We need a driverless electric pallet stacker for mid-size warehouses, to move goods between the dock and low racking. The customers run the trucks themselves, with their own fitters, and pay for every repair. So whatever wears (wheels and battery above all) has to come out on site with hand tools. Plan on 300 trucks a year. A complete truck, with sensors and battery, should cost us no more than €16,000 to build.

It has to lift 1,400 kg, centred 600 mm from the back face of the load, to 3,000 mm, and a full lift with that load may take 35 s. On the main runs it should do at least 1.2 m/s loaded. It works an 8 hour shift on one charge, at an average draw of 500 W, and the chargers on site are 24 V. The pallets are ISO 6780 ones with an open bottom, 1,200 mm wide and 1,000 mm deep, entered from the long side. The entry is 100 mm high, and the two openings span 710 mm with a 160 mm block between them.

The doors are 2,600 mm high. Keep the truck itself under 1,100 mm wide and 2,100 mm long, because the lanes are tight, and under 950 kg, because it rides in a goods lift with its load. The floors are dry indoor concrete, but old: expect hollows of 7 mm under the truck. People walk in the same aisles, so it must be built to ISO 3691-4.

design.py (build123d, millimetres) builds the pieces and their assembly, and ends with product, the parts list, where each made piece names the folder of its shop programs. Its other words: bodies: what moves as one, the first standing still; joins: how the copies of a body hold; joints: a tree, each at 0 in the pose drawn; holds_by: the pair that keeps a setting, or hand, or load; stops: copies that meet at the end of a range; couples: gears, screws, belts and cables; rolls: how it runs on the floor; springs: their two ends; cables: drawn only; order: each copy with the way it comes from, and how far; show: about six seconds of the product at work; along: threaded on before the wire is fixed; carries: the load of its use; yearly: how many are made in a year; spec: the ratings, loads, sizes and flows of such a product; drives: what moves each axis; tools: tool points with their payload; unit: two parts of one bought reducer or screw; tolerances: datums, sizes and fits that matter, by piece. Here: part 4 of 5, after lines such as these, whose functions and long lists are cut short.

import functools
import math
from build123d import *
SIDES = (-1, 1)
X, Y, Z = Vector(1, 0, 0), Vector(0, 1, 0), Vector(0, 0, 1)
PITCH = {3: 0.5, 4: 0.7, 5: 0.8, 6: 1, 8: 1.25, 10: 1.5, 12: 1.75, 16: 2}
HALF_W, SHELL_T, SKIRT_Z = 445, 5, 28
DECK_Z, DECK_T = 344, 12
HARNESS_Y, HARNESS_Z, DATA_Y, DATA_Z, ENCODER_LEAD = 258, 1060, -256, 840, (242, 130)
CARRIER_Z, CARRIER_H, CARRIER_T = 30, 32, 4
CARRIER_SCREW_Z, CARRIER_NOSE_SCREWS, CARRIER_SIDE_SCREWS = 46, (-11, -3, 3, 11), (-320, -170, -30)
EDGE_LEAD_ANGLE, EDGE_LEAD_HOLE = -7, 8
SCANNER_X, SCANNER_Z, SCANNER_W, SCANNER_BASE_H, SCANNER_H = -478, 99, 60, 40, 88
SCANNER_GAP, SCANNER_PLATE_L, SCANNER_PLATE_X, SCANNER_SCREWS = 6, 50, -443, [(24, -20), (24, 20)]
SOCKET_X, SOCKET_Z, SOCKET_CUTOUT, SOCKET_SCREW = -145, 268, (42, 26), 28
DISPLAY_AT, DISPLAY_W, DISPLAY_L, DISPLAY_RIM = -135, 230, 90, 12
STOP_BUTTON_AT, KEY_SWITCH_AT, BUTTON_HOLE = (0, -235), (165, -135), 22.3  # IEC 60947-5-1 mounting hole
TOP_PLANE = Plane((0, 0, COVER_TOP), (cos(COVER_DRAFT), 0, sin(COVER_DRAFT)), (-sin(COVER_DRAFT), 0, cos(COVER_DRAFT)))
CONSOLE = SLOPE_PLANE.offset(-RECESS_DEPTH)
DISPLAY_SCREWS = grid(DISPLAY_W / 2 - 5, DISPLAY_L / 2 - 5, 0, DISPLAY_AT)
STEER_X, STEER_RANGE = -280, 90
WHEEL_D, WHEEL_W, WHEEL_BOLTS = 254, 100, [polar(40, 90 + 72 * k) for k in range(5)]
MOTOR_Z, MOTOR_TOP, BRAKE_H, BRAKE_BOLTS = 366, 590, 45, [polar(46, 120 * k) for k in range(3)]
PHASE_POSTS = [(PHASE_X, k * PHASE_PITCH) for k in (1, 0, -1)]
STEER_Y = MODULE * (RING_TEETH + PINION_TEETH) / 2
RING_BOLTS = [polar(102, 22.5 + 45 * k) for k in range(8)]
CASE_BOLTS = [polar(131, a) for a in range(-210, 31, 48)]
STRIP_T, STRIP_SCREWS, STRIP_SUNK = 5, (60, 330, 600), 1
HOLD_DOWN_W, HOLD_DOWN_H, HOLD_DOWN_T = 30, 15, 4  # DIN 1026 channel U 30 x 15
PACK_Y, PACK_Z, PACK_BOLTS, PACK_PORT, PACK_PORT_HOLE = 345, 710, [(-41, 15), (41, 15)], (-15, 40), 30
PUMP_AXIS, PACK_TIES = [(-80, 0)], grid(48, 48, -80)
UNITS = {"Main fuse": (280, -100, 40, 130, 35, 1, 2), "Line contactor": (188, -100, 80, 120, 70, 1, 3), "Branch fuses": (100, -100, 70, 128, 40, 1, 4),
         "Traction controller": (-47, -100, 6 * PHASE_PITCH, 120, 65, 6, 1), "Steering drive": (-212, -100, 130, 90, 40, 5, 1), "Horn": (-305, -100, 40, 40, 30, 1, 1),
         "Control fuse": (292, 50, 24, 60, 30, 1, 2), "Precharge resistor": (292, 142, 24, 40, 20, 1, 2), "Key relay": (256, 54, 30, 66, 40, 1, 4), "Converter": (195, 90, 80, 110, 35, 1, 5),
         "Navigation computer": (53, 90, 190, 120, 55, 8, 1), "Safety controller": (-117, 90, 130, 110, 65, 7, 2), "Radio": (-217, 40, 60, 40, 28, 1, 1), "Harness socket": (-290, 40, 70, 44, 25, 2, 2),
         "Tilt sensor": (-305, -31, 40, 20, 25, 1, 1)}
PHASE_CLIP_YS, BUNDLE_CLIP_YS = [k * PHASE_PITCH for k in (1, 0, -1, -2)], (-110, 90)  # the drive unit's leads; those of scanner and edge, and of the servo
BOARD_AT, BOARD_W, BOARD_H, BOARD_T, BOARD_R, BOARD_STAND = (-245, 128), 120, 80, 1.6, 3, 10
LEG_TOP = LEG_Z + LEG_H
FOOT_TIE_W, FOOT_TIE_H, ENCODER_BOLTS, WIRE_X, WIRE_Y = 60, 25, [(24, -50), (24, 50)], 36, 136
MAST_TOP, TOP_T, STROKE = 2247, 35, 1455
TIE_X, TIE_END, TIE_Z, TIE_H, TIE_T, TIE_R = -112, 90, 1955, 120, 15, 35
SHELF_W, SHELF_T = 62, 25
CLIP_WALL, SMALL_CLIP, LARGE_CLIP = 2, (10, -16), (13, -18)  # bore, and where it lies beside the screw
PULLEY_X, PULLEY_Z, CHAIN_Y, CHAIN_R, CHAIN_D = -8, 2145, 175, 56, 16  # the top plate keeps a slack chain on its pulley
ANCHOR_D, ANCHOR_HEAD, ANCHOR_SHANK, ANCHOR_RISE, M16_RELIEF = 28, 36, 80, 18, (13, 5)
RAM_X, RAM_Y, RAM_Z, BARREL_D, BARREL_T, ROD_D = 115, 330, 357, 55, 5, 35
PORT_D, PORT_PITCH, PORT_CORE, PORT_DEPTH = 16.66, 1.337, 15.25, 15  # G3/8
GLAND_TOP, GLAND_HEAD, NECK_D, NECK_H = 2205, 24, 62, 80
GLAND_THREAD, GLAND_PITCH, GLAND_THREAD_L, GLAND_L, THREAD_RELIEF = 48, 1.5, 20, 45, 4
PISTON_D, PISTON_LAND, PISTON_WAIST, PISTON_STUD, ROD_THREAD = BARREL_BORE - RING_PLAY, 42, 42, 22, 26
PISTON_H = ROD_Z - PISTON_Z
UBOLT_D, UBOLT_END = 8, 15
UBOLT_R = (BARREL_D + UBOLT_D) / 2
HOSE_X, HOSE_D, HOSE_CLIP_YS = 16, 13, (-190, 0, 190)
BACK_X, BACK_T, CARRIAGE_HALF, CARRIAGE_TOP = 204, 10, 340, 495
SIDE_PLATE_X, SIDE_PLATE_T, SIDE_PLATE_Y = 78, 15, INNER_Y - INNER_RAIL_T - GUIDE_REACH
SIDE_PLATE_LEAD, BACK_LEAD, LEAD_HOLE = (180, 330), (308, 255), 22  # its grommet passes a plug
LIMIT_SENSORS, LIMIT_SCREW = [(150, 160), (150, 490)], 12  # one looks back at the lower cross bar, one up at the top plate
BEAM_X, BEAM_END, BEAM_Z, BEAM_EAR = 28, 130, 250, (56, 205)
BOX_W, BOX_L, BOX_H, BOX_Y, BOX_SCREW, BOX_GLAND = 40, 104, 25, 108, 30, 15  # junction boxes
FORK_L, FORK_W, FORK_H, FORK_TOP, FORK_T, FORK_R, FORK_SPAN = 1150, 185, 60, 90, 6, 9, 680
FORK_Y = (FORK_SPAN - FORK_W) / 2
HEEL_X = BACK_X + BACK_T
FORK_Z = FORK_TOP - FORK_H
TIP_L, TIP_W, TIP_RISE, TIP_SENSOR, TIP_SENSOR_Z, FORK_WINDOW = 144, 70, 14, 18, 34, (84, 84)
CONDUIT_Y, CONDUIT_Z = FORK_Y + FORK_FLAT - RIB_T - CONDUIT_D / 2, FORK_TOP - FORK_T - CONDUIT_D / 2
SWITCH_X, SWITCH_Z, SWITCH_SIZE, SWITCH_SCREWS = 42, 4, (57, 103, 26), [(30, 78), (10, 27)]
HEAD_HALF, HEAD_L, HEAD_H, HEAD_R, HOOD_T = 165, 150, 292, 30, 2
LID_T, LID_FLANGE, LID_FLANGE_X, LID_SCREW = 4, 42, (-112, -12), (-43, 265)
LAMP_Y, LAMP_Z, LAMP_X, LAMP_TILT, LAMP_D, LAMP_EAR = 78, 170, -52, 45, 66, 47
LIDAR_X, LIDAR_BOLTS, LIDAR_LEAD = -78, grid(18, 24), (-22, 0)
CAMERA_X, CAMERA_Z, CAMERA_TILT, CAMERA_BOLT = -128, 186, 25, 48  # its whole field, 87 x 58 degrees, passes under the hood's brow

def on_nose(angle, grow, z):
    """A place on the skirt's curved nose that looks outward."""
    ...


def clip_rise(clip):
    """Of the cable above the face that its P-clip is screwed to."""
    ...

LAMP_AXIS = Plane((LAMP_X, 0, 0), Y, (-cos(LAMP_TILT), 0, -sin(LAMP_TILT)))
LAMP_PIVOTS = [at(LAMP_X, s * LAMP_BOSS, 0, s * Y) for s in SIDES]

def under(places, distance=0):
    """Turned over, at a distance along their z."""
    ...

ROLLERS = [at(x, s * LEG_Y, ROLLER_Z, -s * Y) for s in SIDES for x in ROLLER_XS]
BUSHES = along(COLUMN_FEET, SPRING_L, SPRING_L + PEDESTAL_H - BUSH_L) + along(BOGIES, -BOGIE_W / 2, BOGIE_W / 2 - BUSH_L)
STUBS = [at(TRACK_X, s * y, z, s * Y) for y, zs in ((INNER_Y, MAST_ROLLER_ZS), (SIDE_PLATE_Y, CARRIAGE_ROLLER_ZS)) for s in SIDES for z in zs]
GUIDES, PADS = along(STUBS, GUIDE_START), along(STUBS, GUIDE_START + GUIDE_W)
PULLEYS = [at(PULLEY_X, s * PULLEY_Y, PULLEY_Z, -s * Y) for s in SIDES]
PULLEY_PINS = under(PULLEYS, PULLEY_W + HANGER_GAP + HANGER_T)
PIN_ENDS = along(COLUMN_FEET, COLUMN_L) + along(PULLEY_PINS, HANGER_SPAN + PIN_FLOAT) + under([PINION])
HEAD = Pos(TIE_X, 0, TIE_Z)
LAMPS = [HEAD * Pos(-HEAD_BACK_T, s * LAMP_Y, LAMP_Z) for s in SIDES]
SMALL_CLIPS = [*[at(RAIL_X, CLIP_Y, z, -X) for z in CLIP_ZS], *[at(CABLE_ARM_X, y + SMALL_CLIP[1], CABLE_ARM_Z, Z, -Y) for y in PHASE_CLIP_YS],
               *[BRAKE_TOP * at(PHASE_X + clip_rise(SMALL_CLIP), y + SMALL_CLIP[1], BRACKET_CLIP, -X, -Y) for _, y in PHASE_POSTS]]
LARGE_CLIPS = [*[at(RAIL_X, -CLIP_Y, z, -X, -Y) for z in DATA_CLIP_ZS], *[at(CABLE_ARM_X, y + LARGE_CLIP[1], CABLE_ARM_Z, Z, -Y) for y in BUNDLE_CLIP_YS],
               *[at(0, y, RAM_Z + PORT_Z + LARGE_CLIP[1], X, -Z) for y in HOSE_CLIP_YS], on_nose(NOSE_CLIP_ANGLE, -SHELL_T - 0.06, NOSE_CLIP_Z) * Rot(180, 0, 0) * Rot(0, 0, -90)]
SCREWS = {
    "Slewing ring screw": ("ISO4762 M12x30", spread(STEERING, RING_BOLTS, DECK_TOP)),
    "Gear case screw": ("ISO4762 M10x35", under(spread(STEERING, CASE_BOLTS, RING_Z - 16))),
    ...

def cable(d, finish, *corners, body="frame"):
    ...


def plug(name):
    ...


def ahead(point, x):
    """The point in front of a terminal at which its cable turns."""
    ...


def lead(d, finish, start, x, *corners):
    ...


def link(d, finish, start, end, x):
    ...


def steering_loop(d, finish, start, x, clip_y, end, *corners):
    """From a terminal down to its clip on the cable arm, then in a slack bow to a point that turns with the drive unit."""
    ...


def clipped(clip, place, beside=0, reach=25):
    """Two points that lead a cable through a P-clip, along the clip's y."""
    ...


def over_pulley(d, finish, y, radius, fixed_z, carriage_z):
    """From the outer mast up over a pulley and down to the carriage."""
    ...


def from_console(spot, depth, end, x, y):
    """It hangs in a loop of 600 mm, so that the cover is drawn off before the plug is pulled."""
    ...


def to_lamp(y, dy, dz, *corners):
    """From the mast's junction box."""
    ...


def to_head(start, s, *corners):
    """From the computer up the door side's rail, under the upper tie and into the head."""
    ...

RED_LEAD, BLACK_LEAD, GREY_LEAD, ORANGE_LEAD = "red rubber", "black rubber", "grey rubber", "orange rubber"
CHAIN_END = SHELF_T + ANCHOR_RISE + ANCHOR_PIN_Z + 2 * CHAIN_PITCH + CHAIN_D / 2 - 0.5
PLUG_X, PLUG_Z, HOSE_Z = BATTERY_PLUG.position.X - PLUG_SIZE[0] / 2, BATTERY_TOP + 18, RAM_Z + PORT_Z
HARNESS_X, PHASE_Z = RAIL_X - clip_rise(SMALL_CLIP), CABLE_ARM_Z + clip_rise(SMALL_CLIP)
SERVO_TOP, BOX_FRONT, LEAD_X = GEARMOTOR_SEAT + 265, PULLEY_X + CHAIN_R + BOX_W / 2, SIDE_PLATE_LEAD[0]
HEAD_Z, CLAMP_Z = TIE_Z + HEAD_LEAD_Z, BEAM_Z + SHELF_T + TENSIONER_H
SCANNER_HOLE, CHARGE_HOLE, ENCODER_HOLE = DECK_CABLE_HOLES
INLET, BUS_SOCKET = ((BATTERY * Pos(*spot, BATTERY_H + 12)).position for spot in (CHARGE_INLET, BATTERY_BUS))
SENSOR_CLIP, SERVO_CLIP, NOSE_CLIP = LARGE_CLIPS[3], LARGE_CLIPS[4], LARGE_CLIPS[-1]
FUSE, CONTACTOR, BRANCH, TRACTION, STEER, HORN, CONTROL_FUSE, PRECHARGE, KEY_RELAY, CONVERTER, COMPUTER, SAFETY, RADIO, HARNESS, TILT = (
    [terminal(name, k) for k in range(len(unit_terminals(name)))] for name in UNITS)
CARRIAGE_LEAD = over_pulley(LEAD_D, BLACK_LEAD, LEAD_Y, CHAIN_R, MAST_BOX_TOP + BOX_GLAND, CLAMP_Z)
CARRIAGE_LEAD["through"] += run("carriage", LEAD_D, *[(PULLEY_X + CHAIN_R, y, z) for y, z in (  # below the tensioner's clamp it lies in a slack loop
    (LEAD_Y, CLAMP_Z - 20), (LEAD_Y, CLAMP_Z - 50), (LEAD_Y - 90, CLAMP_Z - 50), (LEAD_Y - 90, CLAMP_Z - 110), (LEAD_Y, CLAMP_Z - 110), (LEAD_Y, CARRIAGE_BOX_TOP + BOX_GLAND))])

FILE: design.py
# Rails
#   24 V battery, 280 Ah, 270 A, 400 A for 10 s: plug -> 300 A main fuse -> 400 A line contactor -> branch fuses, on 70 mm2 leads. All returns meet
#   at the traction controller's minus post. It is charged at 60 A through the side socket, on 10 mm2; its management keeps that dead without a charger.
#   24 V behind the branch fuses: traction controller (200 A fuse, 35 mm2; 115 A, 250 A peak), pump (150 A fuse, 35 mm2; 125 A),
#   steering drive (50 A fuse, 10 mm2; 40 A, 80 A peak). While the pump runs, the safety controller's signal holds traction to 80 A.
#   So the most that the battery gives is 258 A through a lift and 343 A in a start, with the converter's 13 A.
#   24 V behind the 20 A control fuse and the key relay: converter, and the precharge resistor, which fills the drives' capacitors before the contactor
#   closes. The relay's coil and timer return to the battery's minus at the converter's input. It drops 20 s after the key, when the computer has
#   shut down; then nothing draws current.
#   24 V isolated, 12 A, from the converter: safety controller with scanner, height encoder and tilt sensor, IO board (4 A), computer with lidar, camera, radio and display.
#   5 V and 3.3 V, 0.5 A, made on the IO board.
# Loads
#   Traction motor: three 25 mm2 phases and an encoder cable from the traction controller. Its brake and the encoder's second track: from the safety controller.
#   Steering servo: power and absolute encoder cables from the steering drive. The drives and the battery are on the computer's CAN bus.
#   Pump start contactor, lowering valve, horn, red, blue and status lamps: low-side outputs of the IO board, which also measures the valve's current.
#   Fork tip sensors, pallet switches, limit sensors: carriage junction box -> cable over the pulley -> mast junction box -> harness -> its socket -> IO board.
#   Lidar and camera: each has a shielded Ethernet lead of its own, which also feeds it, from the computer's switch.
# Stop circuit
#   Two-channel inputs of the safety controller: stop button, contact edge, scanner, fork tip sensors, wheel speed and direction, steering angle
#   (the second track of its encoder, through the drive's plug), fork height and tilt. By these it chooses the scanner's fields, and trips over 0.3 m/s with the
#   forks first, where no scanner looks, or with the forks raised. Its Ethernet link tells the computer of warning fields, stops, height and key.
#   A stop takes both drives' torque off by their two-channel STO inputs, opens the brake's own relay, drops the line contactor, whose mirror contact
#   is read back before each start, and opens the leads to the coils of start contactor and lowering valve.
#   Too much tilt opens only the start contactor's lead, and stops traction if the forks are raised, so that a load can still be lowered.
# Grey leads and those of sensors, lamps and coils have several cores, their return among them. Those on mast and carriage end in M8 or M12 plugs.
CABLES = [
    *[over_pulley(CHAIN_D, "blackened steel", s * CHAIN_Y, CHAIN_R, TIE_Z + CHAIN_END, BEAM_Z + CHAIN_END) for s in SIDES],  # leaf chains BL544
    cable(HOSE_D, BLACK_LEAD, *[(HOSE_X, RAM_Y + bow, z) for bow, z in ((0, PACK_Z + PACK_PORT[1] - 30), (0, 690), (28, 570), (0, 455), (0, HOSE_Z + 30))]),  # pressure hose, pump to tee
    cable(HOSE_D, BLACK_LEAD, *[(x, s * y, HOSE_Z) for s in SIDES for x, y in ((HOSE_X, RAM_Y - 30), (HOSE_X, 280), (clip_rise(LARGE_CLIP), 220))[::-s]]),  # pressure hose between the cylinders
    {"d": 1, "finish": "stainless steel", "through": [["frame", [WIRE_X, WIRE_Y, LEG_TOP + 98], [0, 0, 1]], ["carriage", [WIRE_X, WIRE_Y, BEAM_Z - 10], [0, 0, 1]]]},  # draw wire
    # power
    link(16, RED_LEAD, Vector(PLUG_X, FUSE[0].Y, PLUG_Z), FUSE[0], -160),
    link(16, BLACK_LEAD, Vector(PLUG_X, -332, PLUG_Z), TRACTION[4], -242),
    link(16, RED_LEAD, FUSE[1], CONTACTOR[0], -150),
    link(16, RED_LEAD, CONTACTOR[2], BRANCH[0], -150),
    link(12, RED_LEAD, BRANCH[3], TRACTION[5], -130),
    lead(12, RED_LEAD, BRANCH[2], -185, (-185, -130, 1010), (-166, 333, 1010), (-166, 333, PACK_Z + 212)),
    lead(12, BLACK_LEAD, TRACTION[4], -150, (-150, TRACTION[4].Y, 1035), (-106, PACK_Y, 1035), (-106, PACK_Y, PACK_Z + 242)),
    lead(7, RED_LEAD, BRANCH[1], -100, (-100, -150, 885), (-100, STEER[4].Y, 885), ahead(STEER[4], -100), STEER[4]),
    lead(7, BLACK_LEAD, TRACTION[4], -114, (-114, TRACTION[4].Y, 1000), (-114, STEER[3].Y, 1000), ahead(STEER[3], -114), STEER[3]),
    link(4, RED_LEAD, FUSE[1], CONTROL_FUSE[0], -76),
    link(4, RED_LEAD, CONTROL_FUSE[1], KEY_RELAY[0], -80),
    link(4, RED_LEAD, KEY_RELAY[2], CONVERTER[0], -80),
    link(4, RED_LEAD, KEY_RELAY[2], PRECHARGE[0], -80),
    lead(4, RED_LEAD, PRECHARGE[1], -118, (-118, -250, 1030), ahead(BRANCH[1], -118), BRANCH[1]),
    lead(4, BLACK_LEAD, TRACTION[4], -104, (-104, -130, 1040), ahead(CONVERTER[1], -104), CONVERTER[1]),
    link(4, BLACK_LEAD, KEY_RELAY[3], CONVERTER[1], -90),  # return of the relay's coil and timer
    *[cable(7, finish, (SOCKET_X + 5 * s, 40 - HALF_W, SOCKET_Z), (SOCKET_X + 5 * s, CHARGE_HOLE[1] + 5 * s, SOCKET_Z), (CHARGE_HOLE[0], CHARGE_HOLE[1] + 5 * s, SOCKET_Z),
            (CHARGE_HOLE[0], CHARGE_HOLE[1] + 5 * s, INLET.Z + 30), INLET + (0, 5 * s, 30), INLET + (0, 5 * s, 0)) for s, finish in zip(SIDES, (BLACK_LEAD, RED_LEAD))],
    # motors
    *[steering_loop(10, ORANGE_LEAD, start, -124, y, (x, y, MOTOR_TOP + 18)) for start, (x, y) in zip(TRACTION, PHASE_POSTS)],
    steering_loop(5, GREY_LEAD, TRACTION[3], -124, PHASE_CLIP_YS[3] + 2.5, (0, 3, MOTOR_TOP + BRAKE_H)),  # encoder
    steering_loop(5, GREY_LEAD, SAFETY[4], -136, PHASE_CLIP_YS[3] - 2.5, (0, -3, MOTOR_TOP + BRAKE_H), (-136, PHASE_CLIP_YS[3] - 8, 1000)),  # brake and wheel speed
    *[lead(d, finish, start, -100, *clipped(LARGE_CLIP, SERVO_CLIP, beside, 40)[::-1], (STEER_X, STEER_Y - 5 * beside, 760), (STEER_X, STEER_Y - 5 * beside, SERVO_TOP))
      for d, finish, start, beside in ((8, ORANGE_LEAD, STEER[0], -2.5), (5, GREY_LEAD, STEER[1], 4))],
    # control supply and bus
    link(6, GREY_LEAD, CONVERTER[2], COMPUTER[7], -101),
    link(6, GREY_LEAD, CONVERTER[3], SAFETY[12], -122),
    link(6, GREY_LEAD, CONVERTER[4], plug("supply"), -112),
    link(5, GREY_LEAD, COMPUTER[0], plug("bus"), -130),
    link(5, GREY_LEAD, COMPUTER[2], TRACTION[3], -106),
    lead(5, GREY_LEAD, TRACTION[3], -107, (-107, -20, 905), (-107, STEER[2].Y, 905), ahead(STEER[2], -107), STEER[2]),
    link(5, GREY_LEAD, COMPUTER[3], RADIO[0], -146),
    lead(5, GREY_LEAD, COMPUTER[2], -210, (-210, BUS_SOCKET.Y, 900), BUS_SOCKET + (0, 0, 40), BUS_SOCKET),
    from_console((0, DISPLAY_AT), 32, COMPUTER[4], -290, -150),
    from_console(KEY_SWITCH_AT, 45, KEY_RELAY[1], -280, -260),
    # stop circuit
    from_console(STOP_BUTTON_AT, 45, SAFETY[11], -290, -110),
    lead(5, GREY_LEAD, KEY_RELAY[1], -156, (-156, -200, 1185), ahead(SAFETY[10], -156), SAFETY[10]),
    link(5, GREY_LEAD, SAFETY[13], COMPUTER[1], -107),
    lead(5, GREY_LEAD, SAFETY[9], -176, (-176, CONTACTOR[1].Y, 1060), ahead(CONTACTOR[1], -176), CONTACTOR[1]),  # coil and mirror contact
    link(5, GREY_LEAD, SAFETY[3], TRACTION[3], -121),  # STO
    link(5, GREY_LEAD, SAFETY[1], STEER[2], -107),  # STO and steering angle
    link(5, GREY_LEAD, HARNESS[1], SAFETY[2], -135),  # fork tip sensors
    link(5, GREY_LEAD, TILT[0], SAFETY[0], -154),  # tilt
    *[cable(d, BLACK_LEAD, *starts, *clipped(LARGE_CLIP, NOSE_CLIP, beside), (SCANNER_HOLE[0], SCANNER_HOLE[1] + beside, DECK_Z - 15), (SCANNER_HOLE[0], SCANNER_HOLE[1] + beside, 720),
            *clipped(LARGE_CLIP, SENSOR_CLIP, -beside), (-141, -108 + beside, 1060), ahead(end, -141), end) for d, beside, starts, end in (
        (6, 3, [(SCANNER_X + 26, -SCANNER_W / 2, 120), (SCANNER_X + 26, -150, 120)], SAFETY[5]),  # scanner
        (5, -3, [on_nose(EDGE_LEAD_ANGLE, grow, CARRIER_SCREW_Z).position for grow in (CARRIER_T, -22)], SAFETY[6]))],  # contact edge
    lead(5, BLACK_LEAD, SAFETY[0], -128, (ENCODER_HOLE[0], ENCODER_HOLE[1] - 5, 980), (*ENCODER_HOLE, 900), (*ENCODER_HOLE, ENCODER_LEAD[1]), (24, *ENCODER_LEAD), (24, WIRE_Y + 39, ENCODER_LEAD[1])),  # height
    # outputs
    link(4, BLACK_LEAD, plug("horn"), HORN[0], -80),
    link(5, BLACK_LEAD, plug("pack"), SAFETY[7], -106),
    lead(5, BLACK_LEAD, SAFETY[8], -138, (-190, 260, 1080), (-190, PACK_Y - 25, 1000), (-190, PACK_Y - 25, PACK_Z + 48)),  # lowering valve
    lead(5, BLACK_LEAD, SAFETY[8], -146, (-160, PACK_Y + 12, 1090), (-166, PACK_Y + 12, PACK_Z + 200)),  # start contactor's coil
    # harness to the mast's junction box
    link(5, BLACK_LEAD, plug("inputs"), HARNESS[2], -68),
    link(5, BLACK_LEAD, plug("head"), HARNESS[2], -75),
    lead(10, BLACK_LEAD, HARNESS[3], -86, (-86, HARNESS_Y, HARNESS_Z), (HARNESS_X, HARNESS_Y, HARNESS_Z), (HARNESS_X, HARNESS_Y, 1992),
         (-18, HARNESS_Y, 1992), (-5, BOX_Y, 1992), (PULLEY_X - CHAIN_R + BOX_W / 2, BOX_Y, 1992)),
    # head: red lamp, blue lamp, status lamp, camera, lidar
    *[to_lamp(97 - 7 * s, 6 * s, 3, (-136, 24 * s, HEAD_Z + 59), (-136, s * LAMP_Y, HEAD_Z + 59), (LAMPS[s > 0] * Location(LAMP_AXIS) * Pos(0, 0, -22)).position) for s in SIDES],
    to_lamp(118, 0, 7, (-170, 34, HEAD_Z + 115), (TIE_X + CAMERA_X, 30, HEAD_Z + 115), (TIE_X - HEAD_L + HOOD_T + 10, 18, HEAD_Z + 115)),
    to_head(COMPUTER[6], -1, (-180, -4, HEAD_Z + 60), (HEAD * Pos(CAMERA_X, -4, CAMERA_Z) * Rot(0, -CAMERA_TILT, 0) * Pos(13, 0, -4)).position),
    to_head(COMPUTER[5], 1, (-172, 4, HEAD_Z + 20), (TIE_X + LIDAR_LEAD[0] + 4, 0, MAST_TOP - 45), (TIE_X + LIDAR_LEAD[0] + 4, 0, MAST_TOP + 16), (TIE_X + LIDAR_X + 38, 0, MAST_TOP + 16)),
    # carriage
    CARRIAGE_LEAD,
    *[cable(4, BLACK_LEAD, (BOX_FRONT, BOX_Y + 8 * s, 288), (140, BOX_Y + 8 * s, 288), (LEAD_X, BOX_Y + 8 * s, 333), (LEAD_X, s * 215, 333), (LEAD_X, s * BACK_LEAD[0], BACK_LEAD[1]),
            (236, s * BACK_LEAD[0], BACK_LEAD[1]), (236, s * 320, 235), (236, s * 320, 170), (HEEL_X + SWITCH_X, s * 320, 170), body="carriage") for s in SIDES],  # pallet switches
    *[cable(4, BLACK_LEAD, (BOX_FRONT, BOX_Y + 20 * s, 288), (140, BOX_Y + 20 * s, 288), (LEAD_X, BOX_Y + 20 * s, 327), (LEAD_X, s * 210, 327), (LEAD_X, s * CONDUIT_Y, 190), (LEAD_X, s * CONDUIT_Y, CONDUIT_Z),
            (1180, s * CONDUIT_Y, CONDUIT_Z), (1270, s * FORK_Y, FORK_Z + TIP_SENSOR_Z), (HEEL_X + FORK_L - 52, s * FORK_Y, FORK_Z + TIP_SENSOR_Z), body="carriage") for s in SIDES],  # fork tips
    *[cable(4, BLACK_LEAD, (BOX_FRONT, BOX_Y + 31, 288 + 4 * s), (x, BOX_Y + 31, 288 + 4 * s), (x, 167, z - s * 50), (x, 167, z - s * 18), body="carriage") for s, (x, z) in zip(SIDES, LIMIT_SENSORS)],  # limits
]


# ---------------------------------------------------------------- Product
def each(name, *numbers):
    """Copies of a piece: the first so many, or those from one number to another."""
    first, last = (1, *numbers) if len(numbers) == 1 else numbers
    return [f"{name}-{k}" for k in range(first, last + 1)]


def made(material, finish, **more):
    return {"material": material, "finish": finish, **more}


def bought(name, finish, material, grams, *threads, **more):
    return {"bought": name, "finish": finish, "material": material, "grams": grams, **({"threads": list(threads)} if threads else {}), **more}


def thread(d, start, end, male=False, pitch=None):
    return {"male": male, "d": d, "pitch": pitch or PITCH[d], "from": list(start), "to": list(end)}


def tapped(d, spots, z0, z1):
    return [thread(d, (x, y, z0), (x, y, z1)) for x, y in spots]


def put(names, way=None, travel=0, **more):
    return {"put": [names] if isinstance(names, str) else names, **({"from": list(way), "travel": travel} if way is not None else {}), **more}


def put_pair(name, way, travel, first=1):
    """The door side's copy comes from -way, the other from +way."""
    return [put(f"{name}-{first + k}", way * s, travel) for k, s in enumerate(SIDES)]


def put_along(name, places, travel, numbers=None):
    """Each copy comes in along its own z; those that come the same way share a step."""
    steps = {}
    for k in numbers or range(1, len(places) + 1):
        steps.setdefault(tuple(round(v, 5) + 0 for v in Plane(places[k - 1]).z_dir), []).append(f"{name}-{k}")
    return [put(names, way, travel) for way, names in steps.items()]


def screw_in(name, numbers=None):
    standard, places = SCREWS[name]
    return put_along(name, places, int(standard.split("x")[1]) + 2, numbers)


def group(name, *steps):
    return {"group": name, "steps": list(steps)}


def weld(name, *others):
    return [[name, other, "weld"] for other in others]


def spins(name, on, place, moves=None, **more):
    """A hinge about the z of a place."""
    return {"name": name, "type": "hinge", "on": on, "moves": moves or name, "at": list(place.position), "axis": list(Plane(place).z_dir), **more}


def guide_roller_steps(numbers, inner, roller):
    return [*put_along("Guide shim", GUIDES, 30, numbers), *[put([f"{inner}-{n}", f"{roller}-{n}"], Plane(GUIDES[k - 1]).z_dir, 30) for n, k in enumerate(numbers, 1)],
            *put_along("Thrust pad", PADS, 10, numbers), *screw_in("Pad screw", numbers)]


def bearing_steps(name, k, place):
    """The two bearings of a roller or a pulley, one from each end."""
    return [put([f"{name} inner-{n}", f"{name} outer-{n}"], Plane(place).z_dir * s, 20) for n, s in zip((2 * k - 1, 2 * k), SIDES)]


def bogie_steps(k):
    two, side = (2 * k - 1, 2 * k), Y * SIDES[k - 1]
    return [*[group(f"load roller {n}", put([f"Load roller core-{n}", f"Load roller tyre-{n}"]), *bearing_steps("Roller bearing", n, ROLLERS[n - 1])) for n in two],
            group(f"bogie {k}", put(f"Bogie sleeve-{k}"), *put_pair("Bogie rocker", -Y, 12, two[0]), *put_pair("Plain bush", -Y, 12, two[0] + 8), *[put(f"@load roller {n}", Z, 90) for n in two],
                  put(each("Roller shim", 4 * k - 3, 4 * k), Z, 60), put(each("Axle pin", *two), side, 95)),
            put(f"@bogie {k}", Z, 90), put(f"Bogie pivot pin-{k}", side, 120), *screw_in("Pivot set screw", two)]


def castor_steps(k):
    two = (2 * k - 1, 2 * k)
    return [put([f"Plain bush-{2 * n - 1}" for n in two], -Z, 12), put([f"Plain bush-{2 * n}" for n in two], Z, 25),
            group(f"castor slide {k}", put(f"Castor slide-{k}"), put(each("Castor column", *two), Z, 10), *screw_in("Column screw", two), put(each("Castor spring", *two), Z, 190)),
            put(f"@castor slide {k}", -Z, 340), *put_along("End washer", PIN_ENDS, 5, two), *screw_in("End screw with thread lock", two),
            *[put(f"Castor shim-{n}", -Z, 150) for n in range(4 * k, 4 * k - 4, -1)], put([f"Castor plate-{k}", f"Castor fork-{k}", f"Castor wheel-{k}"], -Z, 150)]


def clip_steps(name, places, screws_before):
    return [step for k in range(1, len(places) + 1) for step in (*put_along(name, places, 15, [k]), *screw_in("Clip screw", [screws_before + k]))]


def anchor_steps(k):
    return [group(f"anchor {k}", put(f"Chain anchor-{k}"), put(f"Chain end-{k}", Z, 25), put(f"Anchor pin-{k}", -Y, 35), put(f"Anchor clip-{k}", -X, 12),
                  put(f"Anchor lock nut-{k}", -Z, 75)),
            put(f"@anchor {k}", Z, 70), put(f"Anchor nut-{k}", -Z, 40), put(f"Anchor lock nut-{k + 4}", -Z, 26)]


def cylinder_steps(k, fitting):
    return [group(f"gland {k}", put(f"Gland-{k}"), *[put(f"{name}-{k}", in_place="opened") for name in ("Rod guide ring", "Wiper")], put(f"Breather-{k}", -X, 8)),
            group(f"piston rod {k}", put(f"Piston rod-{k}"), put(f"Piston-{k}", -Z, 25), *[put(f"{name}-{k}", in_place="opened") for name in ("Piston seal", "Piston guide ring")]),
            group(f"cylinder {k}", put(f"Cylinder barrel-{k}"), put(f"Cylinder base-{k}", -Z, 10), put(f"Cylinder neck-{k}", Z, 35), put(f"Port seal-{k}", -X, 5), put(fitting, -X, 15),
                  put(f"@piston rod {k}", Z, 1780), put(f"@gland {k}", Z, 90)),
            put(f"@cylinder {k}", path=[[0, 0, 30], [20, 0, 0], [0, 200 * SIDES[k - 1], 0]])]


BLACK, YELLOW, ZINC = "#2b2e32 paint", "#f6c217 plastic", "zinc steel"
S235, S355, STEEL, ALUMINIUM = "mild steel S235", "structural steel S355", "steel C45", "aluminium 6061-T6"
DRIVE_UNIT = "vertical wheel drive: 24 V 2.2 kW AC motor, 7.1 N m at 2950 rpm, with two-track incremental encoder, and helical and bevel gearbox 24.1:1"
SERVO = "steering gearmotor 24 V 750 W, 85 N m at 75 rpm: servo with two-track absolute encoder and planetary gearbox 40:1"
POWER_PACK = "hydraulic power pack 24 V 2.2 kW, gear pump 4.2 cm3, 125 bar, 6.5 l tank, with check, relief and proportional lowering valves"
SLEWING, CASTOR = "sealed slewing ring bearing 168 x 306, external gear module 3, 100 teeth", "swivel castor 125 x 46, polyurethane, 400 kg"
DRIVE_WHEEL, LOAD_ROLLER = "polyurethane drive wheel 254 x 100, 1560 kg", "polyurethane load roller 80 x 70 for 6204 bearings, 560 kg"
GUIDE, BEARING_6305 = "mast guide roller bearing with cylindrical rollers, 35 x 85.4 x 25", "ball bearing 6305-2RS, 25 x 62 x 17"
CARRIAGE_GUIDE = "mast guide roller bearing with cylindrical rollers, 35 x 81.4 x 25"
HINGE, TOGGLE, SPOT = "butt hinge 56 x 46", "push-pull toggle latch, 20 mm stroke", "LED warning spotlight 24 V 10 W"
LASER, CHARGE, PACK_24V = "safety laser scanner 24 V, 270 degrees", "charging socket 24 V 80 A, two poles", "LiFePO4 battery 24 V 280 Ah, 270 A, with BMS protection, thermistors and 350 A plug"
G38 = thread(PORT_D, (0, 0, 0), (0, 0, -12), True, PORT_PITCH)
M22 = thread(22, (0, 0, 0), (0, 0, -16), True, 1.5)

MADE = {
    **{name: made(S355, BLACK) for name in (
        "Deck", "Leg", "Leg toe", "Roller cheek", "Outer rail", "Outer harness rail", "Mast gusset", "Upper tie", "Anchor shelf", "Inner rail", "Upper cross bar", "Lower cross bar",
        "Pulley hanger", "Carriage back", "Carriage side plate", "Anchor beam", "Fork", "Fork rib", "Pallet stop", "Cylinder base", "Cylinder barrel", "Bogie rocker", "Bogie sleeve", "Mast prop")},
    **{name: made(S235, BLACK) for name in (
        "Bulkhead", "Skirt", "Door panel", "Side panel", "Castor pedestal", "Steering stop", "Battery runner", "Battery stop", "Cover ledge", "Scanner plate", "Foot tie", "Foot cover",
        "Mast stay", "Cylinder seat", "Seat rib", "Cylinder saddle", "Top plate", "Carriage rim", "Fork tip", "Hood", "Head back", "Head lid", "Door", "Latch keeper",
        "Hatch", "Battery rail", "Cable arm")},
    **{name: made("alloy steel 42CrMo4", ZINC) for name in ("Axle pin", "Bogie pivot pin", "Pulley pin")},
    "Chain anchor": made("alloy steel 42CrMo4", ZINC, threads=[thread(16, (0, 0, -M16_RELIEF[1]), (0, 0, -ANCHOR_SHANK), True)]),
    **{name: made("alloy steel 42CrMo4", "blackened steel") for name in ("Chain pulley", "Steering pinion")},
    "Roller stub": made(S355, BLACK),
    "Thrust pad": made("phosphor bronze", "bronze"),
    "Cylinder neck": made(S355, BLACK, threads=[thread(GLAND_THREAD, (0, 0, NECK_H), (0, 0, NECK_H - GLAND_THREAD_L - 1), pitch=GLAND_PITCH)]),
    "Gland": made(STEEL, BLACK, threads=[thread(GLAND_THREAD, (0, 0, -THREAD_RELIEF), (0, 0, -GLAND_THREAD_L), True, GLAND_PITCH)]),
    "Piston rod": made("hardened shaft steel", "chrome", threads=[thread(16, (0, 0, 0), (0, 0, ROD_THREAD))]),
    "Piston": made(STEEL, "steel", threads=[thread(16, (0, 0, PISTON_H + M16_RELIEF[1]), (0, 0, PISTON_H + PISTON_STUD), True)]),
    "Edge carrier": made("aluminium 5052-H32", "aluminium"),
    "Electrical plate": made("aluminium 5052-H32", "aluminium"),
    "IO board": made("FR4", "green plastic"),
    "Cover": made("ABS", YELLOW),
    "Cover lug": made("ABS", "black plastic"),
    **{name: made(S235, ZINC) for name in ("Castor shim", "Castor slide", "Cable bracket")},
    "Castor column": made(STEEL, ZINC),
    "Castor spring": made("spring steel", ZINC),
    "Battery slide strip": made("acetal (POM)", "white plastic"),
    "Fork conduit": made(S235, BLACK),
}

BOUGHT = {
    **{name: {"bought": standard} for name, (standard, _) in SCREWS.items()},
    **{name: {"bought": SCREWS[name][0], "finish": ZINC} for name in ("Hinge screw", "Switch screw", "Foot cover screw", "Cylinder foot screw", "Lamp pivot screw")},
    **{name: {"bought": standard} for name, standard in {
        "Roller bearing inner": "BEARING 6204", "Roller bearing outer": "BEARING 6204", "Cross bar washer": "ISO7089 M10", "U-bolt washer": "ISO7089 M8", "U-bolt nut": "ISO4032 M8",
        "Anchor nut": "ISO4032 M16", "Anchor lock nut": "ISO4035 M16", "Anchor clip": "DIN6799 5", "Cover pin": "ISO2338 8x24"}.items()},
    "Roller shim": bought("shim ring DIN 988, 20 x 28 x 1", "steel", STEEL, 2),
    "Plain bush": bought("wrapped plain bush ISO 3547, 20 x 23 x 10, lined with PTFE", "bronze", "phosphor bronze", 8),
    "Cylinder foot washer": bought("large washer ISO 7093, M12", ZINC, S235, 22),
    "Port seal": bought("bonded seal G3/8, steel ring with NBR lip", ZINC, S235, 3),
    "Pulley shim": bought("support washer DIN 988, 25 x 35 x 2", "steel", STEEL, 7),
    "Guide shim": bought("shim rings DIN 988, 35 x 45, 0.3 to 4 thick as needed", "steel", STEEL, 10),
    "End washer": bought("large washer ISO 7093, M10", ZINC, S235, 12),
    "Cover washer": bought("thick washer DIN 7349, M6", ZINC, S235, 5),
    "Load roller core": bought(LOAD_ROLLER, "cast iron", "cast iron", 650),
    "Load roller tyre": bought(LOAD_ROLLER, "#33302e rubber", "TPU", 200),
    "Castor plate": bought(CASTOR, ZINC, S235, 850),
    "Castor fork": bought(CASTOR, ZINC, S235, 950),
    "Castor wheel": bought(CASTOR, "#8a2a1c plastic", "PA6", 1200),
    "Gear case": bought(DRIVE_UNIT, "#3c4650 paint", "cast iron", 20000),
    "Traction motor housing": bought(DRIVE_UNIT, "aluminium", ALUMINIUM, 3500, *tapped(5, BRAKE_BOLTS, MOTOR_TOP, MOTOR_TOP - 18)),
    "Traction stator": bought(DRIVE_UNIT, "copper", "electrical steel M400-50A", 8500),
    "Traction rotor": bought(DRIVE_UNIT, "steel", STEEL, 6200),
    "Layshaft": bought(DRIVE_UNIT, "steel", "case-hardening steel 16MnCr5", 1900),
    "Wheel hub": bought(DRIVE_UNIT, "steel", "case-hardening steel 16MnCr5", 3800, *tapped(12, WHEEL_BOLTS, 10, 26)),
    "Motor bearing": bought(DRIVE_UNIT, "steel", "bearing steel 100Cr6", 105),
    "Layshaft bearing": bought(DRIVE_UNIT, "steel", "bearing steel 100Cr6", 65),

    "Hub taper roller bearing": bought(DRIVE_UNIT, "steel", "bearing steel 100Cr6", 220),
    "Hub seal": bought(DRIVE_UNIT, "black rubber", "rubber NBR", 25),
    "Traction brake": bought("spring-applied brake 24 V, 16 N m", "blackened steel", STEEL, 2600),
    "Drive wheel rim": bought(DRIVE_WHEEL, "cast iron", "cast iron", 7000),
    "Drive tyre": bought(DRIVE_WHEEL, "#8a2a1c rubber", "TPU", 2100),
    "Slewing bearing inner ring": bought(SLEWING, "steel", "alloy steel 42CrMo4", 5200, *tapped(12, RING_BOLTS, 0, -24)),
    "Slewing gear": bought(SLEWING, "steel", "alloy steel 42CrMo4", 6200, *tapped(10, CASE_BOLTS, 0, 22)),
    "Steering servo": bought(SERVO, "black paint", ALUMINIUM, 5800),
    "Steering shaft": bought(SERVO, "steel", "alloy steel 42CrMo4", 500, *tapped(10, [(0, 0)], 0.5, 22)),
    "Pulley bearing inner": bought(BEARING_6305, "steel", "bearing steel 100Cr6", 70),
    "Pulley bearing outer": bought(BEARING_6305, "steel", "bearing steel 100Cr6", 160),
    "Guide bearing inner": bought(GUIDE, "steel", "bearing steel 100Cr6", 220),
    "Guide roller": bought(GUIDE, "steel", "bearing steel 100Cr6", 680),
    "Carriage bearing inner": bought(CARRIAGE_GUIDE, "steel", "bearing steel 100Cr6", 220),
    "Carriage roller": bought(CARRIAGE_GUIDE, "steel", "bearing steel 100Cr6", 590),
    "Chain end": bought("end links of leaf chain BL544, 15.875 mm pitch", "blackened steel", "alloy steel 42CrMo4", 50),
    "Anchor pin": bought("hardened anchor pin for leaf chain BL544, with head and clip groove", "blackened steel", "alloy steel 42CrMo4", 8),
    "Rod guide ring": bought("split guide ring 35 x 38 x 9.7", "brown plastic", "PTFE", 3, flexible=True),
    "Piston guide ring": bought("split guide ring 42 x 45 x 9.7", "brown plastic", "PTFE", 4, flexible=True),
    "Piston seal": bought("polyurethane piston seal 45 x 37 x 6, 400 bar", "blue rubber", "TPU", 4),
    "Breather": bought("sintered bronze breather M5", "brass", "brass C360", 2, thread(5, (0, 0, 0), (0, 0, -5), True)),
    "Wiper": bought("polyurethane wiper 35 x 41 x 4.7", "blue rubber", "TPU", 2),
    "U-bolt": bought("long U-bolt M8 for 55 mm tube", ZINC, S235, 125, *[thread(8, (UBOLT_END - RAM_X, s * UBOLT_R, 0), (-55, s * UBOLT_R, 0), True) for s in SIDES]),
    "Cylinder elbow": bought("long adjustable stud elbow G3/8 with hose-burst valve", ZINC, STEEL, 190, G38),
    "Cylinder tee": bought("long adjustable stud tee G3/8 with hose-burst valve", ZINC, STEEL, 220, G38),
    "Pump elbow": bought("adjustable stud elbow G3/8", ZINC, STEEL, 90, G38),
    "Pump manifold": bought(POWER_PACK, "aluminium", ALUMINIUM, 4500, *[thread(10, (0, y, z), (-22, y, z)) for y, z in PACK_BOLTS], thread(PORT_D, (0, *PACK_PORT), (-16, *PACK_PORT), pitch=PORT_PITCH)),
    "Pump motor": bought(POWER_PACK, "black paint", STEEL, 8000),
    "Oil tank": bought(POWER_PACK, "white plastic", "HDPE", 6500, *tapped(6, PACK_TIES, 0, -13)),
    "Pallet switch": bought("photoelectric pallet switch 24 V in a guard housing", "#34373b paint", ALUMINIUM, 250),
    "Fork tip sensor": bought("photoelectric sensor M18, 24 V, with two outputs and an M8 plug", "nickel", "brass C360", 60, thread(TIP_SENSOR, (0, 0, 0), (0, 0, -40), True, 1)),
    "Sensor lock nut": bought("thin nut M18 x 1", "nickel", "brass C360", 8, thread(TIP_SENSOR, (0, 0, 0), (0, 0, 4), pitch=1)),
    "Limit sensor": bought("photoelectric limit sensor 24 V, set from 30 to 300 mm", "blue plastic", "ABS", 20),
    "Junction box": bought("distribution box with eight M8 ports and a strain-relief gland", "black plastic", "PBT-GF30", 180),
    "Cable tensioner": bought("spring tensioner with cable clamp, 40 N, 60 mm stroke, M8", ZINC, S235, 220, thread(8, (0, 0, 0), (0, 0, -12), True)),
    "Battery plunger": bought("index plunger M10 x 1 with a 6 mm pin", ZINC, S235, 35, thread(10, (0, 0, 0), (0, 0, -HOLD_DOWN_T), True, 1)),
    "Battery": bought(PACK_24V, "#44484d paint", S235, 67500),
    "Battery plug": bought(PACK_24V, "red plastic", "PC V0", 500),
    "Main fuse": bought("fuse holder with 300 A fuse, 48 V", "black plastic", "PBT-GF30 V0", 250),
    "Branch fuses": bought("fuse block with 200 A, 150 A and 50 A fuses, 48 V", "black plastic", "PBT-GF30 V0", 400),
    "Control fuse": bought("fuse holder with 20 A fuse, 48 V", "black plastic", "PBT-GF30 V0", 60),
    "Key relay": bought("relay 24 V 30 A with 20 s off-delay", "black plastic", "PBT-GF30 V0", 80),
    "Precharge resistor": bought("precharge resistor 10 ohm with blocking diode, in an aluminium case", "aluminium", ALUMINIUM, 40),
    "Line contactor": bought("line contactor 24 V 400 A with blowouts and mirror contact", "black plastic", "PBT-GF30 V0", 950),
    "Traction controller": bought("AC motor controller 24 V 250 A with two-channel STO and CAN", "black paint", ALUMINIUM, 1700),
    "Steering drive": bought("servo drive 24 V 40 A, 100 A peak, with two-channel STO and CAN", "blue paint", ALUMINIUM, 600),
    "Harness socket": bought("terminal block with a 24-pole socket", "grey plastic", "PA6", 120),
    "Horn": bought("warning sounder 24 V 5 W", "black plastic", "ABS", 90),
    "Tilt sensor": bought("two-channel tilt sensor 24 V, two axes", "black plastic", "PBT-GF30", 100),
    "Converter": bought("isolated DC converter 24 V to 24 V, 300 W, fused", "aluminium", ALUMINIUM, 600),
    "Navigation computer": bought("fanless navigation computer 24 V 40 W with powered Ethernet ports and CAN", "grey paint", ALUMINIUM, 1600),
    "Safety controller": bought("two-channel safety controller 24 V with motion monitor, relay outputs and Ethernet", "yellow plastic", "PC V0", 700),
    "Radio": bought("Wi-Fi client 24 V with internal antennas", "white plastic", "ABS", 120),
    "Board standoff": bought("hexagon standoff M3 x 10, male and female", "brass", "brass C360", 2, thread(3, (0, 0, 0), (0, 0, -6), True), thread(3, (0, 0, BOARD_STAND), (0, 0, BOARD_STAND - 7))),
    "Height encoder": bought("draw-wire absolute encoder, 3 m, 24 V, two channels", "aluminium", ALUMINIUM, 550),
    "Safety scanner": bought(LASER, "#3fa9dc paint", ALUMINIUM, 200, *tapped(5, SCANNER_SCREWS, 0, 9)),
    "Scanner window": bought(LASER, "#101012 plastic", "PC", 60),
    "Charge socket": bought(CHARGE, "#0c0c0d plastic", "PC V0", 70),
    "Charge contact": bought(CHARGE, "silver", "copper", 30),
    "Contact edge": bought("self-adhesive safety contact edge 32 x 40, 8.2 kohm", "#2a2a2c rubber", "rubber EPDM", 1400),
    "Deck grommet": bought("grommet for a 28 mm hole in 12 mm plate", "black rubber", "rubber EPDM", 6),
    "Wall grommet": bought("grommet for a 28 mm hole in 6 mm plate", "black rubber", "rubber EPDM", 4),
    **{name: bought(f"grommet for a {LEAD_HOLE} mm hole in {wall} mm plate", "black rubber", "rubber EPDM", 2)
       for name, wall in (("Side plate grommet", SIDE_PLATE_T), ("Back grommet", BACK_T), ("Lid grommet", LID_T), ("Shelf grommet", SHELF_T))},
    "Draw wire end": bought("swaged wire terminal M5", "stainless steel", "stainless steel 304", 5, thread(5, (0, 0, 0), (0, 0, -8), True)),
    "Harness clip": bought("P-clip for 10 mm cable", "black plastic", "PA6", 1),
    "Large clip": bought("P-clip for 13 mm hose or cables", "black plastic", "PA6", 2),
    "Spotlight": bought(SPOT, "black paint", ALUMINIUM, 280, *[thread(6, pivot.position, (pivot * Pos(0, 0, -10)).position) for pivot in LAMP_PIVOTS]),
    "Spotlight stirrup": bought(SPOT, "black paint", S235, 110),
    "Red lens": bought(SPOT, "#ff2a3c plastic", "PC", 30),
    "Blue lens": bought(SPOT, "#3a30ff plastic", "PC", 30),
    "Status lamp": bought("self-adhesive LED status lamp 24 V 2 W", "white plastic", "PC", 35),
    "Navigation lidar": bought("navigation lidar 24 V 7 W, 360 degrees", "#3a3d44 paint", ALUMINIUM, 270, *tapped(4, LIDAR_BOLTS, 0, 9)),
    "Depth camera": bought("depth camera 24 V 4 W, 0.2 to 5 m, with bracket", "black paint", ALUMINIUM, 160, *tapped(4, [(0, s * CAMERA_BOLT) for s in SIDES], 0, -9)),
    "Hinge fixed leaf": bought(HINGE, "#e4e7ea paint", "zinc", 35),
    "Hinge door leaf": bought(HINGE, "#e4e7ea paint", "zinc", 25),
    "Latch body": bought(TOGGLE, ZINC, S235, 120),
    "Latch bolt": bought(TOGGLE, ZINC, S235, 60),
    "Latch grip": bought(TOGGLE, "#c4202c plastic", "PVC", 15),
    "Display": bought("touch display 24 V 6 W, 230 x 90, with M4 inserts", "#1c1c20 plastic", "PC", 450, *tapped(4, [(x, y - DISPLAY_AT) for x, y in DISPLAY_SCREWS], 0, 5)),
    "Stop button": bought("emergency stop button, 22 mm, two break contacts", "#d8200e plastic", "PC V0", 55, M22),
    "Key switch": bought("key switch, 22 mm, 24 V", "#3a0c08 plastic", "PC V0", 60, M22),
    "Button nut": bought("panel nut M22 x 1.5", "black plastic", "PA6", 3, thread(22, (0, 0, 0), (0, 0, 5), pitch=1.5)),
}

DRIVE_PARTS = ["Gear case-1", "Traction motor housing-1", "Traction stator-1", *each("Motor bearing", 2), *each("Layshaft bearing", 2), *each("Hub taper roller bearing", 2), "Hub seal-1"]
GUIDE_PARTS = ("Roller stub", "Guide shim", "Thrust pad", "Pad screw")
OUTER_RAIL = {1: "Outer rail-1", 2: "Outer harness rail-1"}
PAIR, FOUR = (1, 2), (1, 2, 3, 4)

BODIES = {
    "frame": [],
    "steering": [*DRIVE_PARTS, "Traction brake-1", "Slewing gear-1", *each("Brake screw", 3), *each("Gear case screw", 6), "Cable bracket-1", *each("Harness clip", 7, 9), *each("Clip screw", 7, 9)],
    "drive wheel": ["Wheel hub-1", "Drive wheel rim-1", "Drive tyre-1", *each("Wheel bolt", 5)],
    "layshaft": ["Layshaft-1"],
    "traction rotor": ["Traction rotor-1"],
    "steering pinion": ["Steering shaft-1", "Steering pinion-1", "End washer-7", "End screw with thread lock-7"],
    "inner mast": [*each("Inner rail", 2), "Top plate-1", "Upper cross bar-1", "Lower cross bar-1", *each("Cross bar washer", 4), *each("Cross bar screw", 4), *each("Pulley hanger", 4),
                   *each("Pulley pin", 2), *each("Pulley shim", 4), *each("Pulley bearing inner", 4), *each("End washer", 5, 6), *each("End screw with thread lock", 5, 6),
                   *[copy for name in (*GUIDE_PARTS, "Guide bearing inner") for copy in each(name, 4)],
                   *[copy for name in ("Piston rod", "Piston", "Piston seal", "Piston guide ring", "Rod screw") for copy in each(name, 2)]],
    "carriage": ["Carriage back-1", "Carriage rim-1", "Anchor beam-1", "Draw wire end-1", "Cable tensioner-1", "Junction box-2", *each("Box screw", 3, 4), *each("Anchor lock nut", 7, 8),
                 *[copy for name in ("Carriage side plate", "Fork", "Fork tip", "Fork conduit", "Side plate grommet", "Back grommet", "Pallet switch", "Fork tip sensor", "Sensor lock nut", "Limit sensor") for copy in each(name, 2)],
                 *[copy for name in ("Fork rib", "Pallet stop", "Switch screw", "Sensor screw", "Carriage bearing inner") for copy in each(name, 4)],
                 *[copy for name in GUIDE_PARTS for copy in each(name, 5, 8)],
                 *[copy for name in ("Chain anchor", "Chain end", "Anchor pin", "Anchor clip", "Anchor lock nut", "Anchor nut") for copy in each(name, 3, 4)]],
    **{f"pulley {k}": [f"Chain pulley-{k}", *each("Pulley bearing outer", 2 * k - 1, 2 * k)] for k in PAIR},
    **{f"guide roller {k}": [f"Guide roller-{k}"] for k in FOUR},
    **{f"guide roller {k + 4}": [f"Carriage roller-{k}"] for k in FOUR},
    **{f"bogie {k}": [f"Bogie sleeve-{k}", *each("Plain bush", 2 * k + 7, 2 * k + 8), *[copy for name in ("Bogie rocker", "Axle pin") for copy in each(name, 2 * k - 1, 2 * k)],
                      *[copy for name in ("Roller bearing inner", "Roller shim") for copy in each(name, 4 * k - 3, 4 * k)]] for k in PAIR},
    **{f"load roller {k}": [f"Load roller core-{k}", f"Load roller tyre-{k}", *each("Roller bearing outer", 2 * k - 1, 2 * k)] for k in FOUR},
    **{f"castor slide {k}": [*[f"{name}-{k}" for name in ("Castor slide", "Castor plate")], *each("Castor shim", 4 * k - 3, 4 * k), *each("Castor screw", 4 * k - 3, 4 * k),
                             *[copy for name in ("Castor column", "Column screw", "End washer", "End screw with thread lock") for copy in each(name, 2 * k - 1, 2 * k)]] for k in PAIR},
    **{f"castor {k}": [f"Castor fork-{k}"] for k in PAIR},
    **{f"castor wheel {k}": [f"Castor wheel-{k}"] for k in PAIR},
    "door": ["Door-1", "Latch keeper-1", *each("Hinge door leaf", 3), *each("Hinge screw", 7, 12)],
    "latch": ["Latch bolt-1", "Latch grip-1"],
}

# All welds are MAG fillet or butt welds. Those of the forks' heels go through the whole wall, and so do those of the cylinders' bases,
# which their pilots back, below the pistons' way. A neck has a 3 mm fillet on the barrel's outside, 30 below its end.
JOINS = [
    *weld("Bulkhead-1", "Deck-1", "Door panel-1", "Side panel-1", "Cover ledge-1", "Battery rail-1", "Cable arm-1", "Foot tie-1", *each("Leg", 2), *each("Mast gusset", 2), *each("Mast stay", 2)),
    *weld("Deck-1", "Door panel-1", "Side panel-1", "Skirt-1", "Battery stop-1", *each("Castor pedestal", 2), *each("Steering stop", 2), *each("Battery runner", 2), *each("Cover pin", 2)),
    *weld("Skirt-1", "Door panel-1", "Side panel-1", *each("Scanner plate", 2)),
    *weld("Upper tie-1", "Anchor shelf-1", *OUTER_RAIL.values()),
    *weld("Top plate-1", "Upper cross bar-1", *each("Inner rail", 2), *each("Pulley hanger", 4)),
    *weld("Upper cross bar-1", *each("Inner rail", 2), *each("Pulley hanger", 3, 4)),
    *weld("Carriage back-1", "Carriage rim-1", *each("Carriage side plate", 2), *each("Fork", 2), *each("Fork rib", 4), *each("Pallet stop", 4)),
    *weld("Hood-1", "Head back-1"), *weld("Door-1", "Latch keeper-1"),
    *[join for k in PAIR for join in (
        *weld(f"Leg-{k}", "Foot tie-1", f"Mast gusset-{k}", *each("Roller cheek", 2 * k - 1, 2 * k)),
        *[join for n in (2 * k - 1, 2 * k) for join in weld(f"Leg toe-{n}", *each("Roller cheek", 2 * k - 1, 2 * k))], *weld(f"Leg-{k}", f"Leg toe-{2 * k - 1}"),
        *weld(f"Bogie sleeve-{k}", *each("Bogie rocker", 2 * k - 1, 2 * k)),
        *weld(OUTER_RAIL[k], f"Leg-{k}", f"Mast gusset-{k}", f"Mast stay-{k}", f"Cylinder seat-{k}", f"Cylinder saddle-{k}"),
        *weld(f"Seat rib-{k}", f"Cylinder seat-{k}", f"Mast gusset-{k}"),
        *weld(f"Inner rail-{k}", f"Pulley hanger-{k}", *each("Roller stub", 2 * k - 1, 2 * k)),
        *weld(f"Carriage side plate-{k}", "Anchor beam-1", *each("Roller stub", 2 * k + 3, 2 * k + 4)),
        *weld(f"Fork-{k}", "Carriage rim-1", f"Fork tip-{k}", f"Fork conduit-{k}", f"Pallet stop-{k}", f"Pallet stop-{k + 2}", *each("Fork rib", 2 * k - 1, 2 * k)),
        *weld(f"Cylinder barrel-{k}", f"Cylinder base-{k}", f"Cylinder neck-{k}"))],
    *[[f"Plain bush-{n}", f"Castor pedestal-{(n + 3) // 4}" if n <= 8 else f"Bogie sleeve-{(n - 7) // 2}", "press"] for n in range(1, len(BUSHES) + 1)],
    *[[f"Roller bearing outer-{n}", f"Load roller core-{(n + 1) // 2}", "press"] for n in range(1, 9)],
    *[[f"Pulley bearing outer-{n}", f"Chain pulley-{(n + 1) // 2}", "press"] for n in FOUR],
    ["Cover lug-1", "Cover-1", "glue"], ["Contact edge-1", "Edge carrier-1", "glue"], ["Status lamp-1", "Hood-1", "glue"],
]

ORDER = [
    # the chassis and the outer mast are welded as one
    put("Bulkhead-1"), put("Deck-1", -X, 20), put("Door panel-1", -Y, 20), put("Side panel-1", Y, 20), put(each("Castor pedestal", 2), -Z, 30), put(each("Steering stop", 2), -Z, 30),
    put(each("Cover pin", 2), Z, 20), put("Skirt-1", -X, 200), put(each("Scanner plate", 2), -X, 40), put(each("Battery runner", 2), Z, 30), put("Battery stop-1", Z, 30), put("Cover ledge-1", -X, 20),
    put(["Battery rail-1", "Cable arm-1"], -X, 20),
    put(each("Leg", 2), X, 20), put("Foot tie-1", Z, 40), put(["Roller cheek-1", "Roller cheek-3"], -Y, 20), put(["Roller cheek-2", "Roller cheek-4"], Y, 20), put(each("Leg toe", 4), Z, 60),
    put(list(OUTER_RAIL.values()), Z, 20), *[step for name in ("Mast stay", "Mast gusset", "Cylinder seat", "Seat rib", "Cylinder saddle") for step in put_pair(name, Y, 40)],
    put("Upper tie-1", -X, 50), put("Anchor shelf-1", -Z, 40),
    put(each("Deck grommet", 3), Z, 20), put(each("Wall grommet", 3), X, 12), put("Shelf grommet-1", Z, 30),
    # load rollers and castors
    *bogie_steps(1), *bogie_steps(2), *castor_steps(1), *castor_steps(2), *screw_in("Castor screw"),
    # drive and steering
    group("drive", put([*DRIVE_PARTS, "Traction rotor-1", "Layshaft-1", "Wheel hub-1"]), put(["Slewing bearing inner ring-1", "Slewing gear-1"], Z, 320), *screw_in("Gear case screw"),
          put("Traction brake-1", Z, 40), put("Cable bracket-1", Z, 10), *screw_in("Brake screw"), put(["Drive wheel rim-1", "Drive tyre-1"], -Y, 140), *screw_in("Wheel bolt")),
    put("@drive", -Z, 660), *screw_in("Slewing ring screw"),
    put(["Steering servo-1", "Steering shaft-1"], Z, 60), *screw_in("Gearmotor screw"), put("Steering pinion-1", -Z, 40), put("End washer-7", -Z, 5), *screw_in("End screw with thread lock", [7]),
    put("Hatch-1", X, 10), *screw_in("Hatch screw"),
    # hydraulics
    group("power pack", put(["Pump manifold-1", "Pump motor-1", "Oil tank-1"]), *screw_in("Pack tie screw")), put("@power pack", path=[[-30, 0, 0], [0, 0, 30], [-500, 0, 0]]), *screw_in("Pack screw with thread lock"), put("Port seal-3", X, 10), put("Pump elbow-1", X, 30),
    put("Height encoder-1", Z, 20), *screw_in("Encoder screw"), *clip_steps("Harness clip", SMALL_CLIPS, 0), *clip_steps("Large clip", LARGE_CLIPS, len(SMALL_CLIPS)),
    *put_pair("Foot cover", Y, 15), *screw_in("Foot cover screw"), put(each("Mast prop", 2), X, 30), *screw_in("Prop screw"),
    *cylinder_steps(1, "Cylinder elbow-1"), *cylinder_steps(2, "Cylinder tee-1"), put(each("Cylinder foot washer", 2), -Z, 5), *screw_in("Cylinder foot screw"),
    put(each("U-bolt", 2), X, 150), put(each("U-bolt washer", 4), -X, 45), put(each("U-bolt nut", 4), -X, 45),
    put("Junction box-1", Z, 20), *screw_in("Box screw", PAIR), *anchor_steps(1), *anchor_steps(2),
    # carriage and inner mast
    group("carriage", put("Carriage back-1"), put("Carriage rim-1", Z, 480), put(each("Fork", 2), X, 50), put(each("Fork rib", 4), -Z, 70), put(each("Fork conduit", 2), -Z, 70),
          put(each("Fork tip", 2), X, 150), put(each("Pallet stop", 4), X, 50), put(each("Carriage side plate", 2), -X, 20), put("Anchor beam-1", -X, 60), *put_along("Roller stub", STUBS, 12, range(5, 9)),
          *put_pair("Side plate grommet", Y, 20), put(each("Back grommet", 2), -X, 15), put("Draw wire end-1", -Z, 10), put("Cable tensioner-1", Z, 15),
          *guide_roller_steps(range(5, 9), "Carriage bearing inner", "Carriage roller"), put("Junction box-2", Z, 20), *screw_in("Box screw", (3, 4)), *anchor_steps(3), *anchor_steps(4),
          put(each("Limit sensor", 2), -Y, 20), *screw_in("Sensor screw"),
          *put_pair("Pallet switch", Y, 35), *screw_in("Switch screw"), put(each("Fork tip sensor", 2), X, 60), put(each("Sensor lock nut", 2), -X, 50)),
    *[group(f"pulley {k}", put(f"Chain pulley-{k}"), *bearing_steps("Pulley bearing", k, place)) for k, place in enumerate(PULLEYS, 1)],
    group("inner mast", put("Top plate-1"), put(each("Inner rail", 2), -Z, 20), put("Upper cross bar-1", -X, 20), put(each("Pulley hanger", 4), -X, 20), *put_along("Roller stub", STUBS, 12, FOUR),
          *guide_roller_steps(FOUR, "Guide bearing inner", "Guide roller"), put("@pulley 1", -X, 120), put("@pulley 2", -X, 120), put(each("Pulley shim", 4), -X, 80), *put_along("Pulley pin", under(PULLEY_PINS), 80),
          *put_along("End washer", PIN_ENDS, 5, (5, 6)), *screw_in("End screw with thread lock", (5, 6)), put("@carriage", -Z, 680),
          put("Lower cross bar-1", -X, 20), put(each("Cross bar washer", 4), -X, 5), *screw_in("Cross bar screw")),
    put("@inner mast", Z, 2200), *screw_in("Rod screw"),  # the chains then go over the pulleys, and their ends are pinned last
    # electrics
    put(each("Battery slide strip", 2), path=[[0, 0, STRIP_T], [0, -660, 0]]), *screw_in("Strip screw"),
    group("electrics", put("Electrical plate-1"), put([f"{name}-1" for name in UNITS], -X, 20), *screw_in("Unit screw"), put(each("Board standoff", 4), -X, 10), put("IO board-1", -X, 10), *screw_in("Board screw")),
    put("@electrics", -X, 30), *screw_in("Plate screw"),
    put(["Safety scanner-1", "Scanner window-1"], -X, 60), *screw_in("Scanner screw"), put(["Charge socket-1", *each("Charge contact", 2)], -Y, 50), *screw_in("Socket screw"),
    put("Edge carrier-1", -X, 500), *screw_in("Carrier screw"), put("Contact edge-1", -X, 520),
    # head
    *[group(f"spotlight {k}", put([f"Spotlight-{k}", f"Spotlight stirrup-{k}", lens]), *screw_in("Lamp pivot screw", (2 * k - 1, 2 * k))) for k, lens in zip(PAIR, ("Red lens-1", "Blue lens-1"))],
    group("head", put("Hood-1"), put("Head back-1", X, 20), put("Status lamp-1", X, 10), put("Wall grommet-4", X, 12),
          put("@spotlight 1", -Z, 120), put("@spotlight 2", -Z, 120), *screw_in("Lamp screw")),
    put("@head", -X, 20), *screw_in("Head screw"),
    group("lid", put("Head lid-1"), put("Lid grommet-1", Z, 10), put("Navigation lidar-1", Z, 10), *screw_in("Lidar screw")), put("@lid", Z, 100), *screw_in("Lid screw"),
    put("Depth camera-1", -Z, 150), *screw_in("Camera screw"),
    # battery, door and cover
    put(["Battery-1", "Battery plug-1"], -Y, 660), *screw_in("Battery screw"), put("Battery plunger-1", Z, 18),
    group("door", put("Door-1"), put("Latch keeper-1", Y, 10)), put("@door", -Y, 40),
    *[put([f"Hinge fixed leaf-{k}", f"Hinge door leaf-{k}"], -Y, 10) for k in (1, 2, 3)], *screw_in("Hinge screw"),
    put(["Latch body-1", "Latch bolt-1", "Latch grip-1"], Z, 30), *screw_in("Latch screw"),
    group("cover", put("Cover-1"), put("Cover lug-1", X, 20), put(["Display-1", "Stop button-1", "Key switch-1"], CONSOLE.z_dir, 50), put(each("Button nut", 2), -CONSOLE.z_dir, 45), *screw_in("Display screw")),
    put("@cover", path=[[0, 0, 16], [-520, 0, 0]]), put(each("Cover washer", 3), TOP_PLANE.z_dir, 5), *screw_in("Cover screw"),
]

product = {
    "name": "Autonomous pallet stacker",
    "yearly": 300,
    "pieces": {**{name: {"folder": name.lower().replace(" ", "_"), **piece} for name, piece in MADE.items()}, **BOUGHT},
    "bodies": BODIES,
    "joins": JOINS,
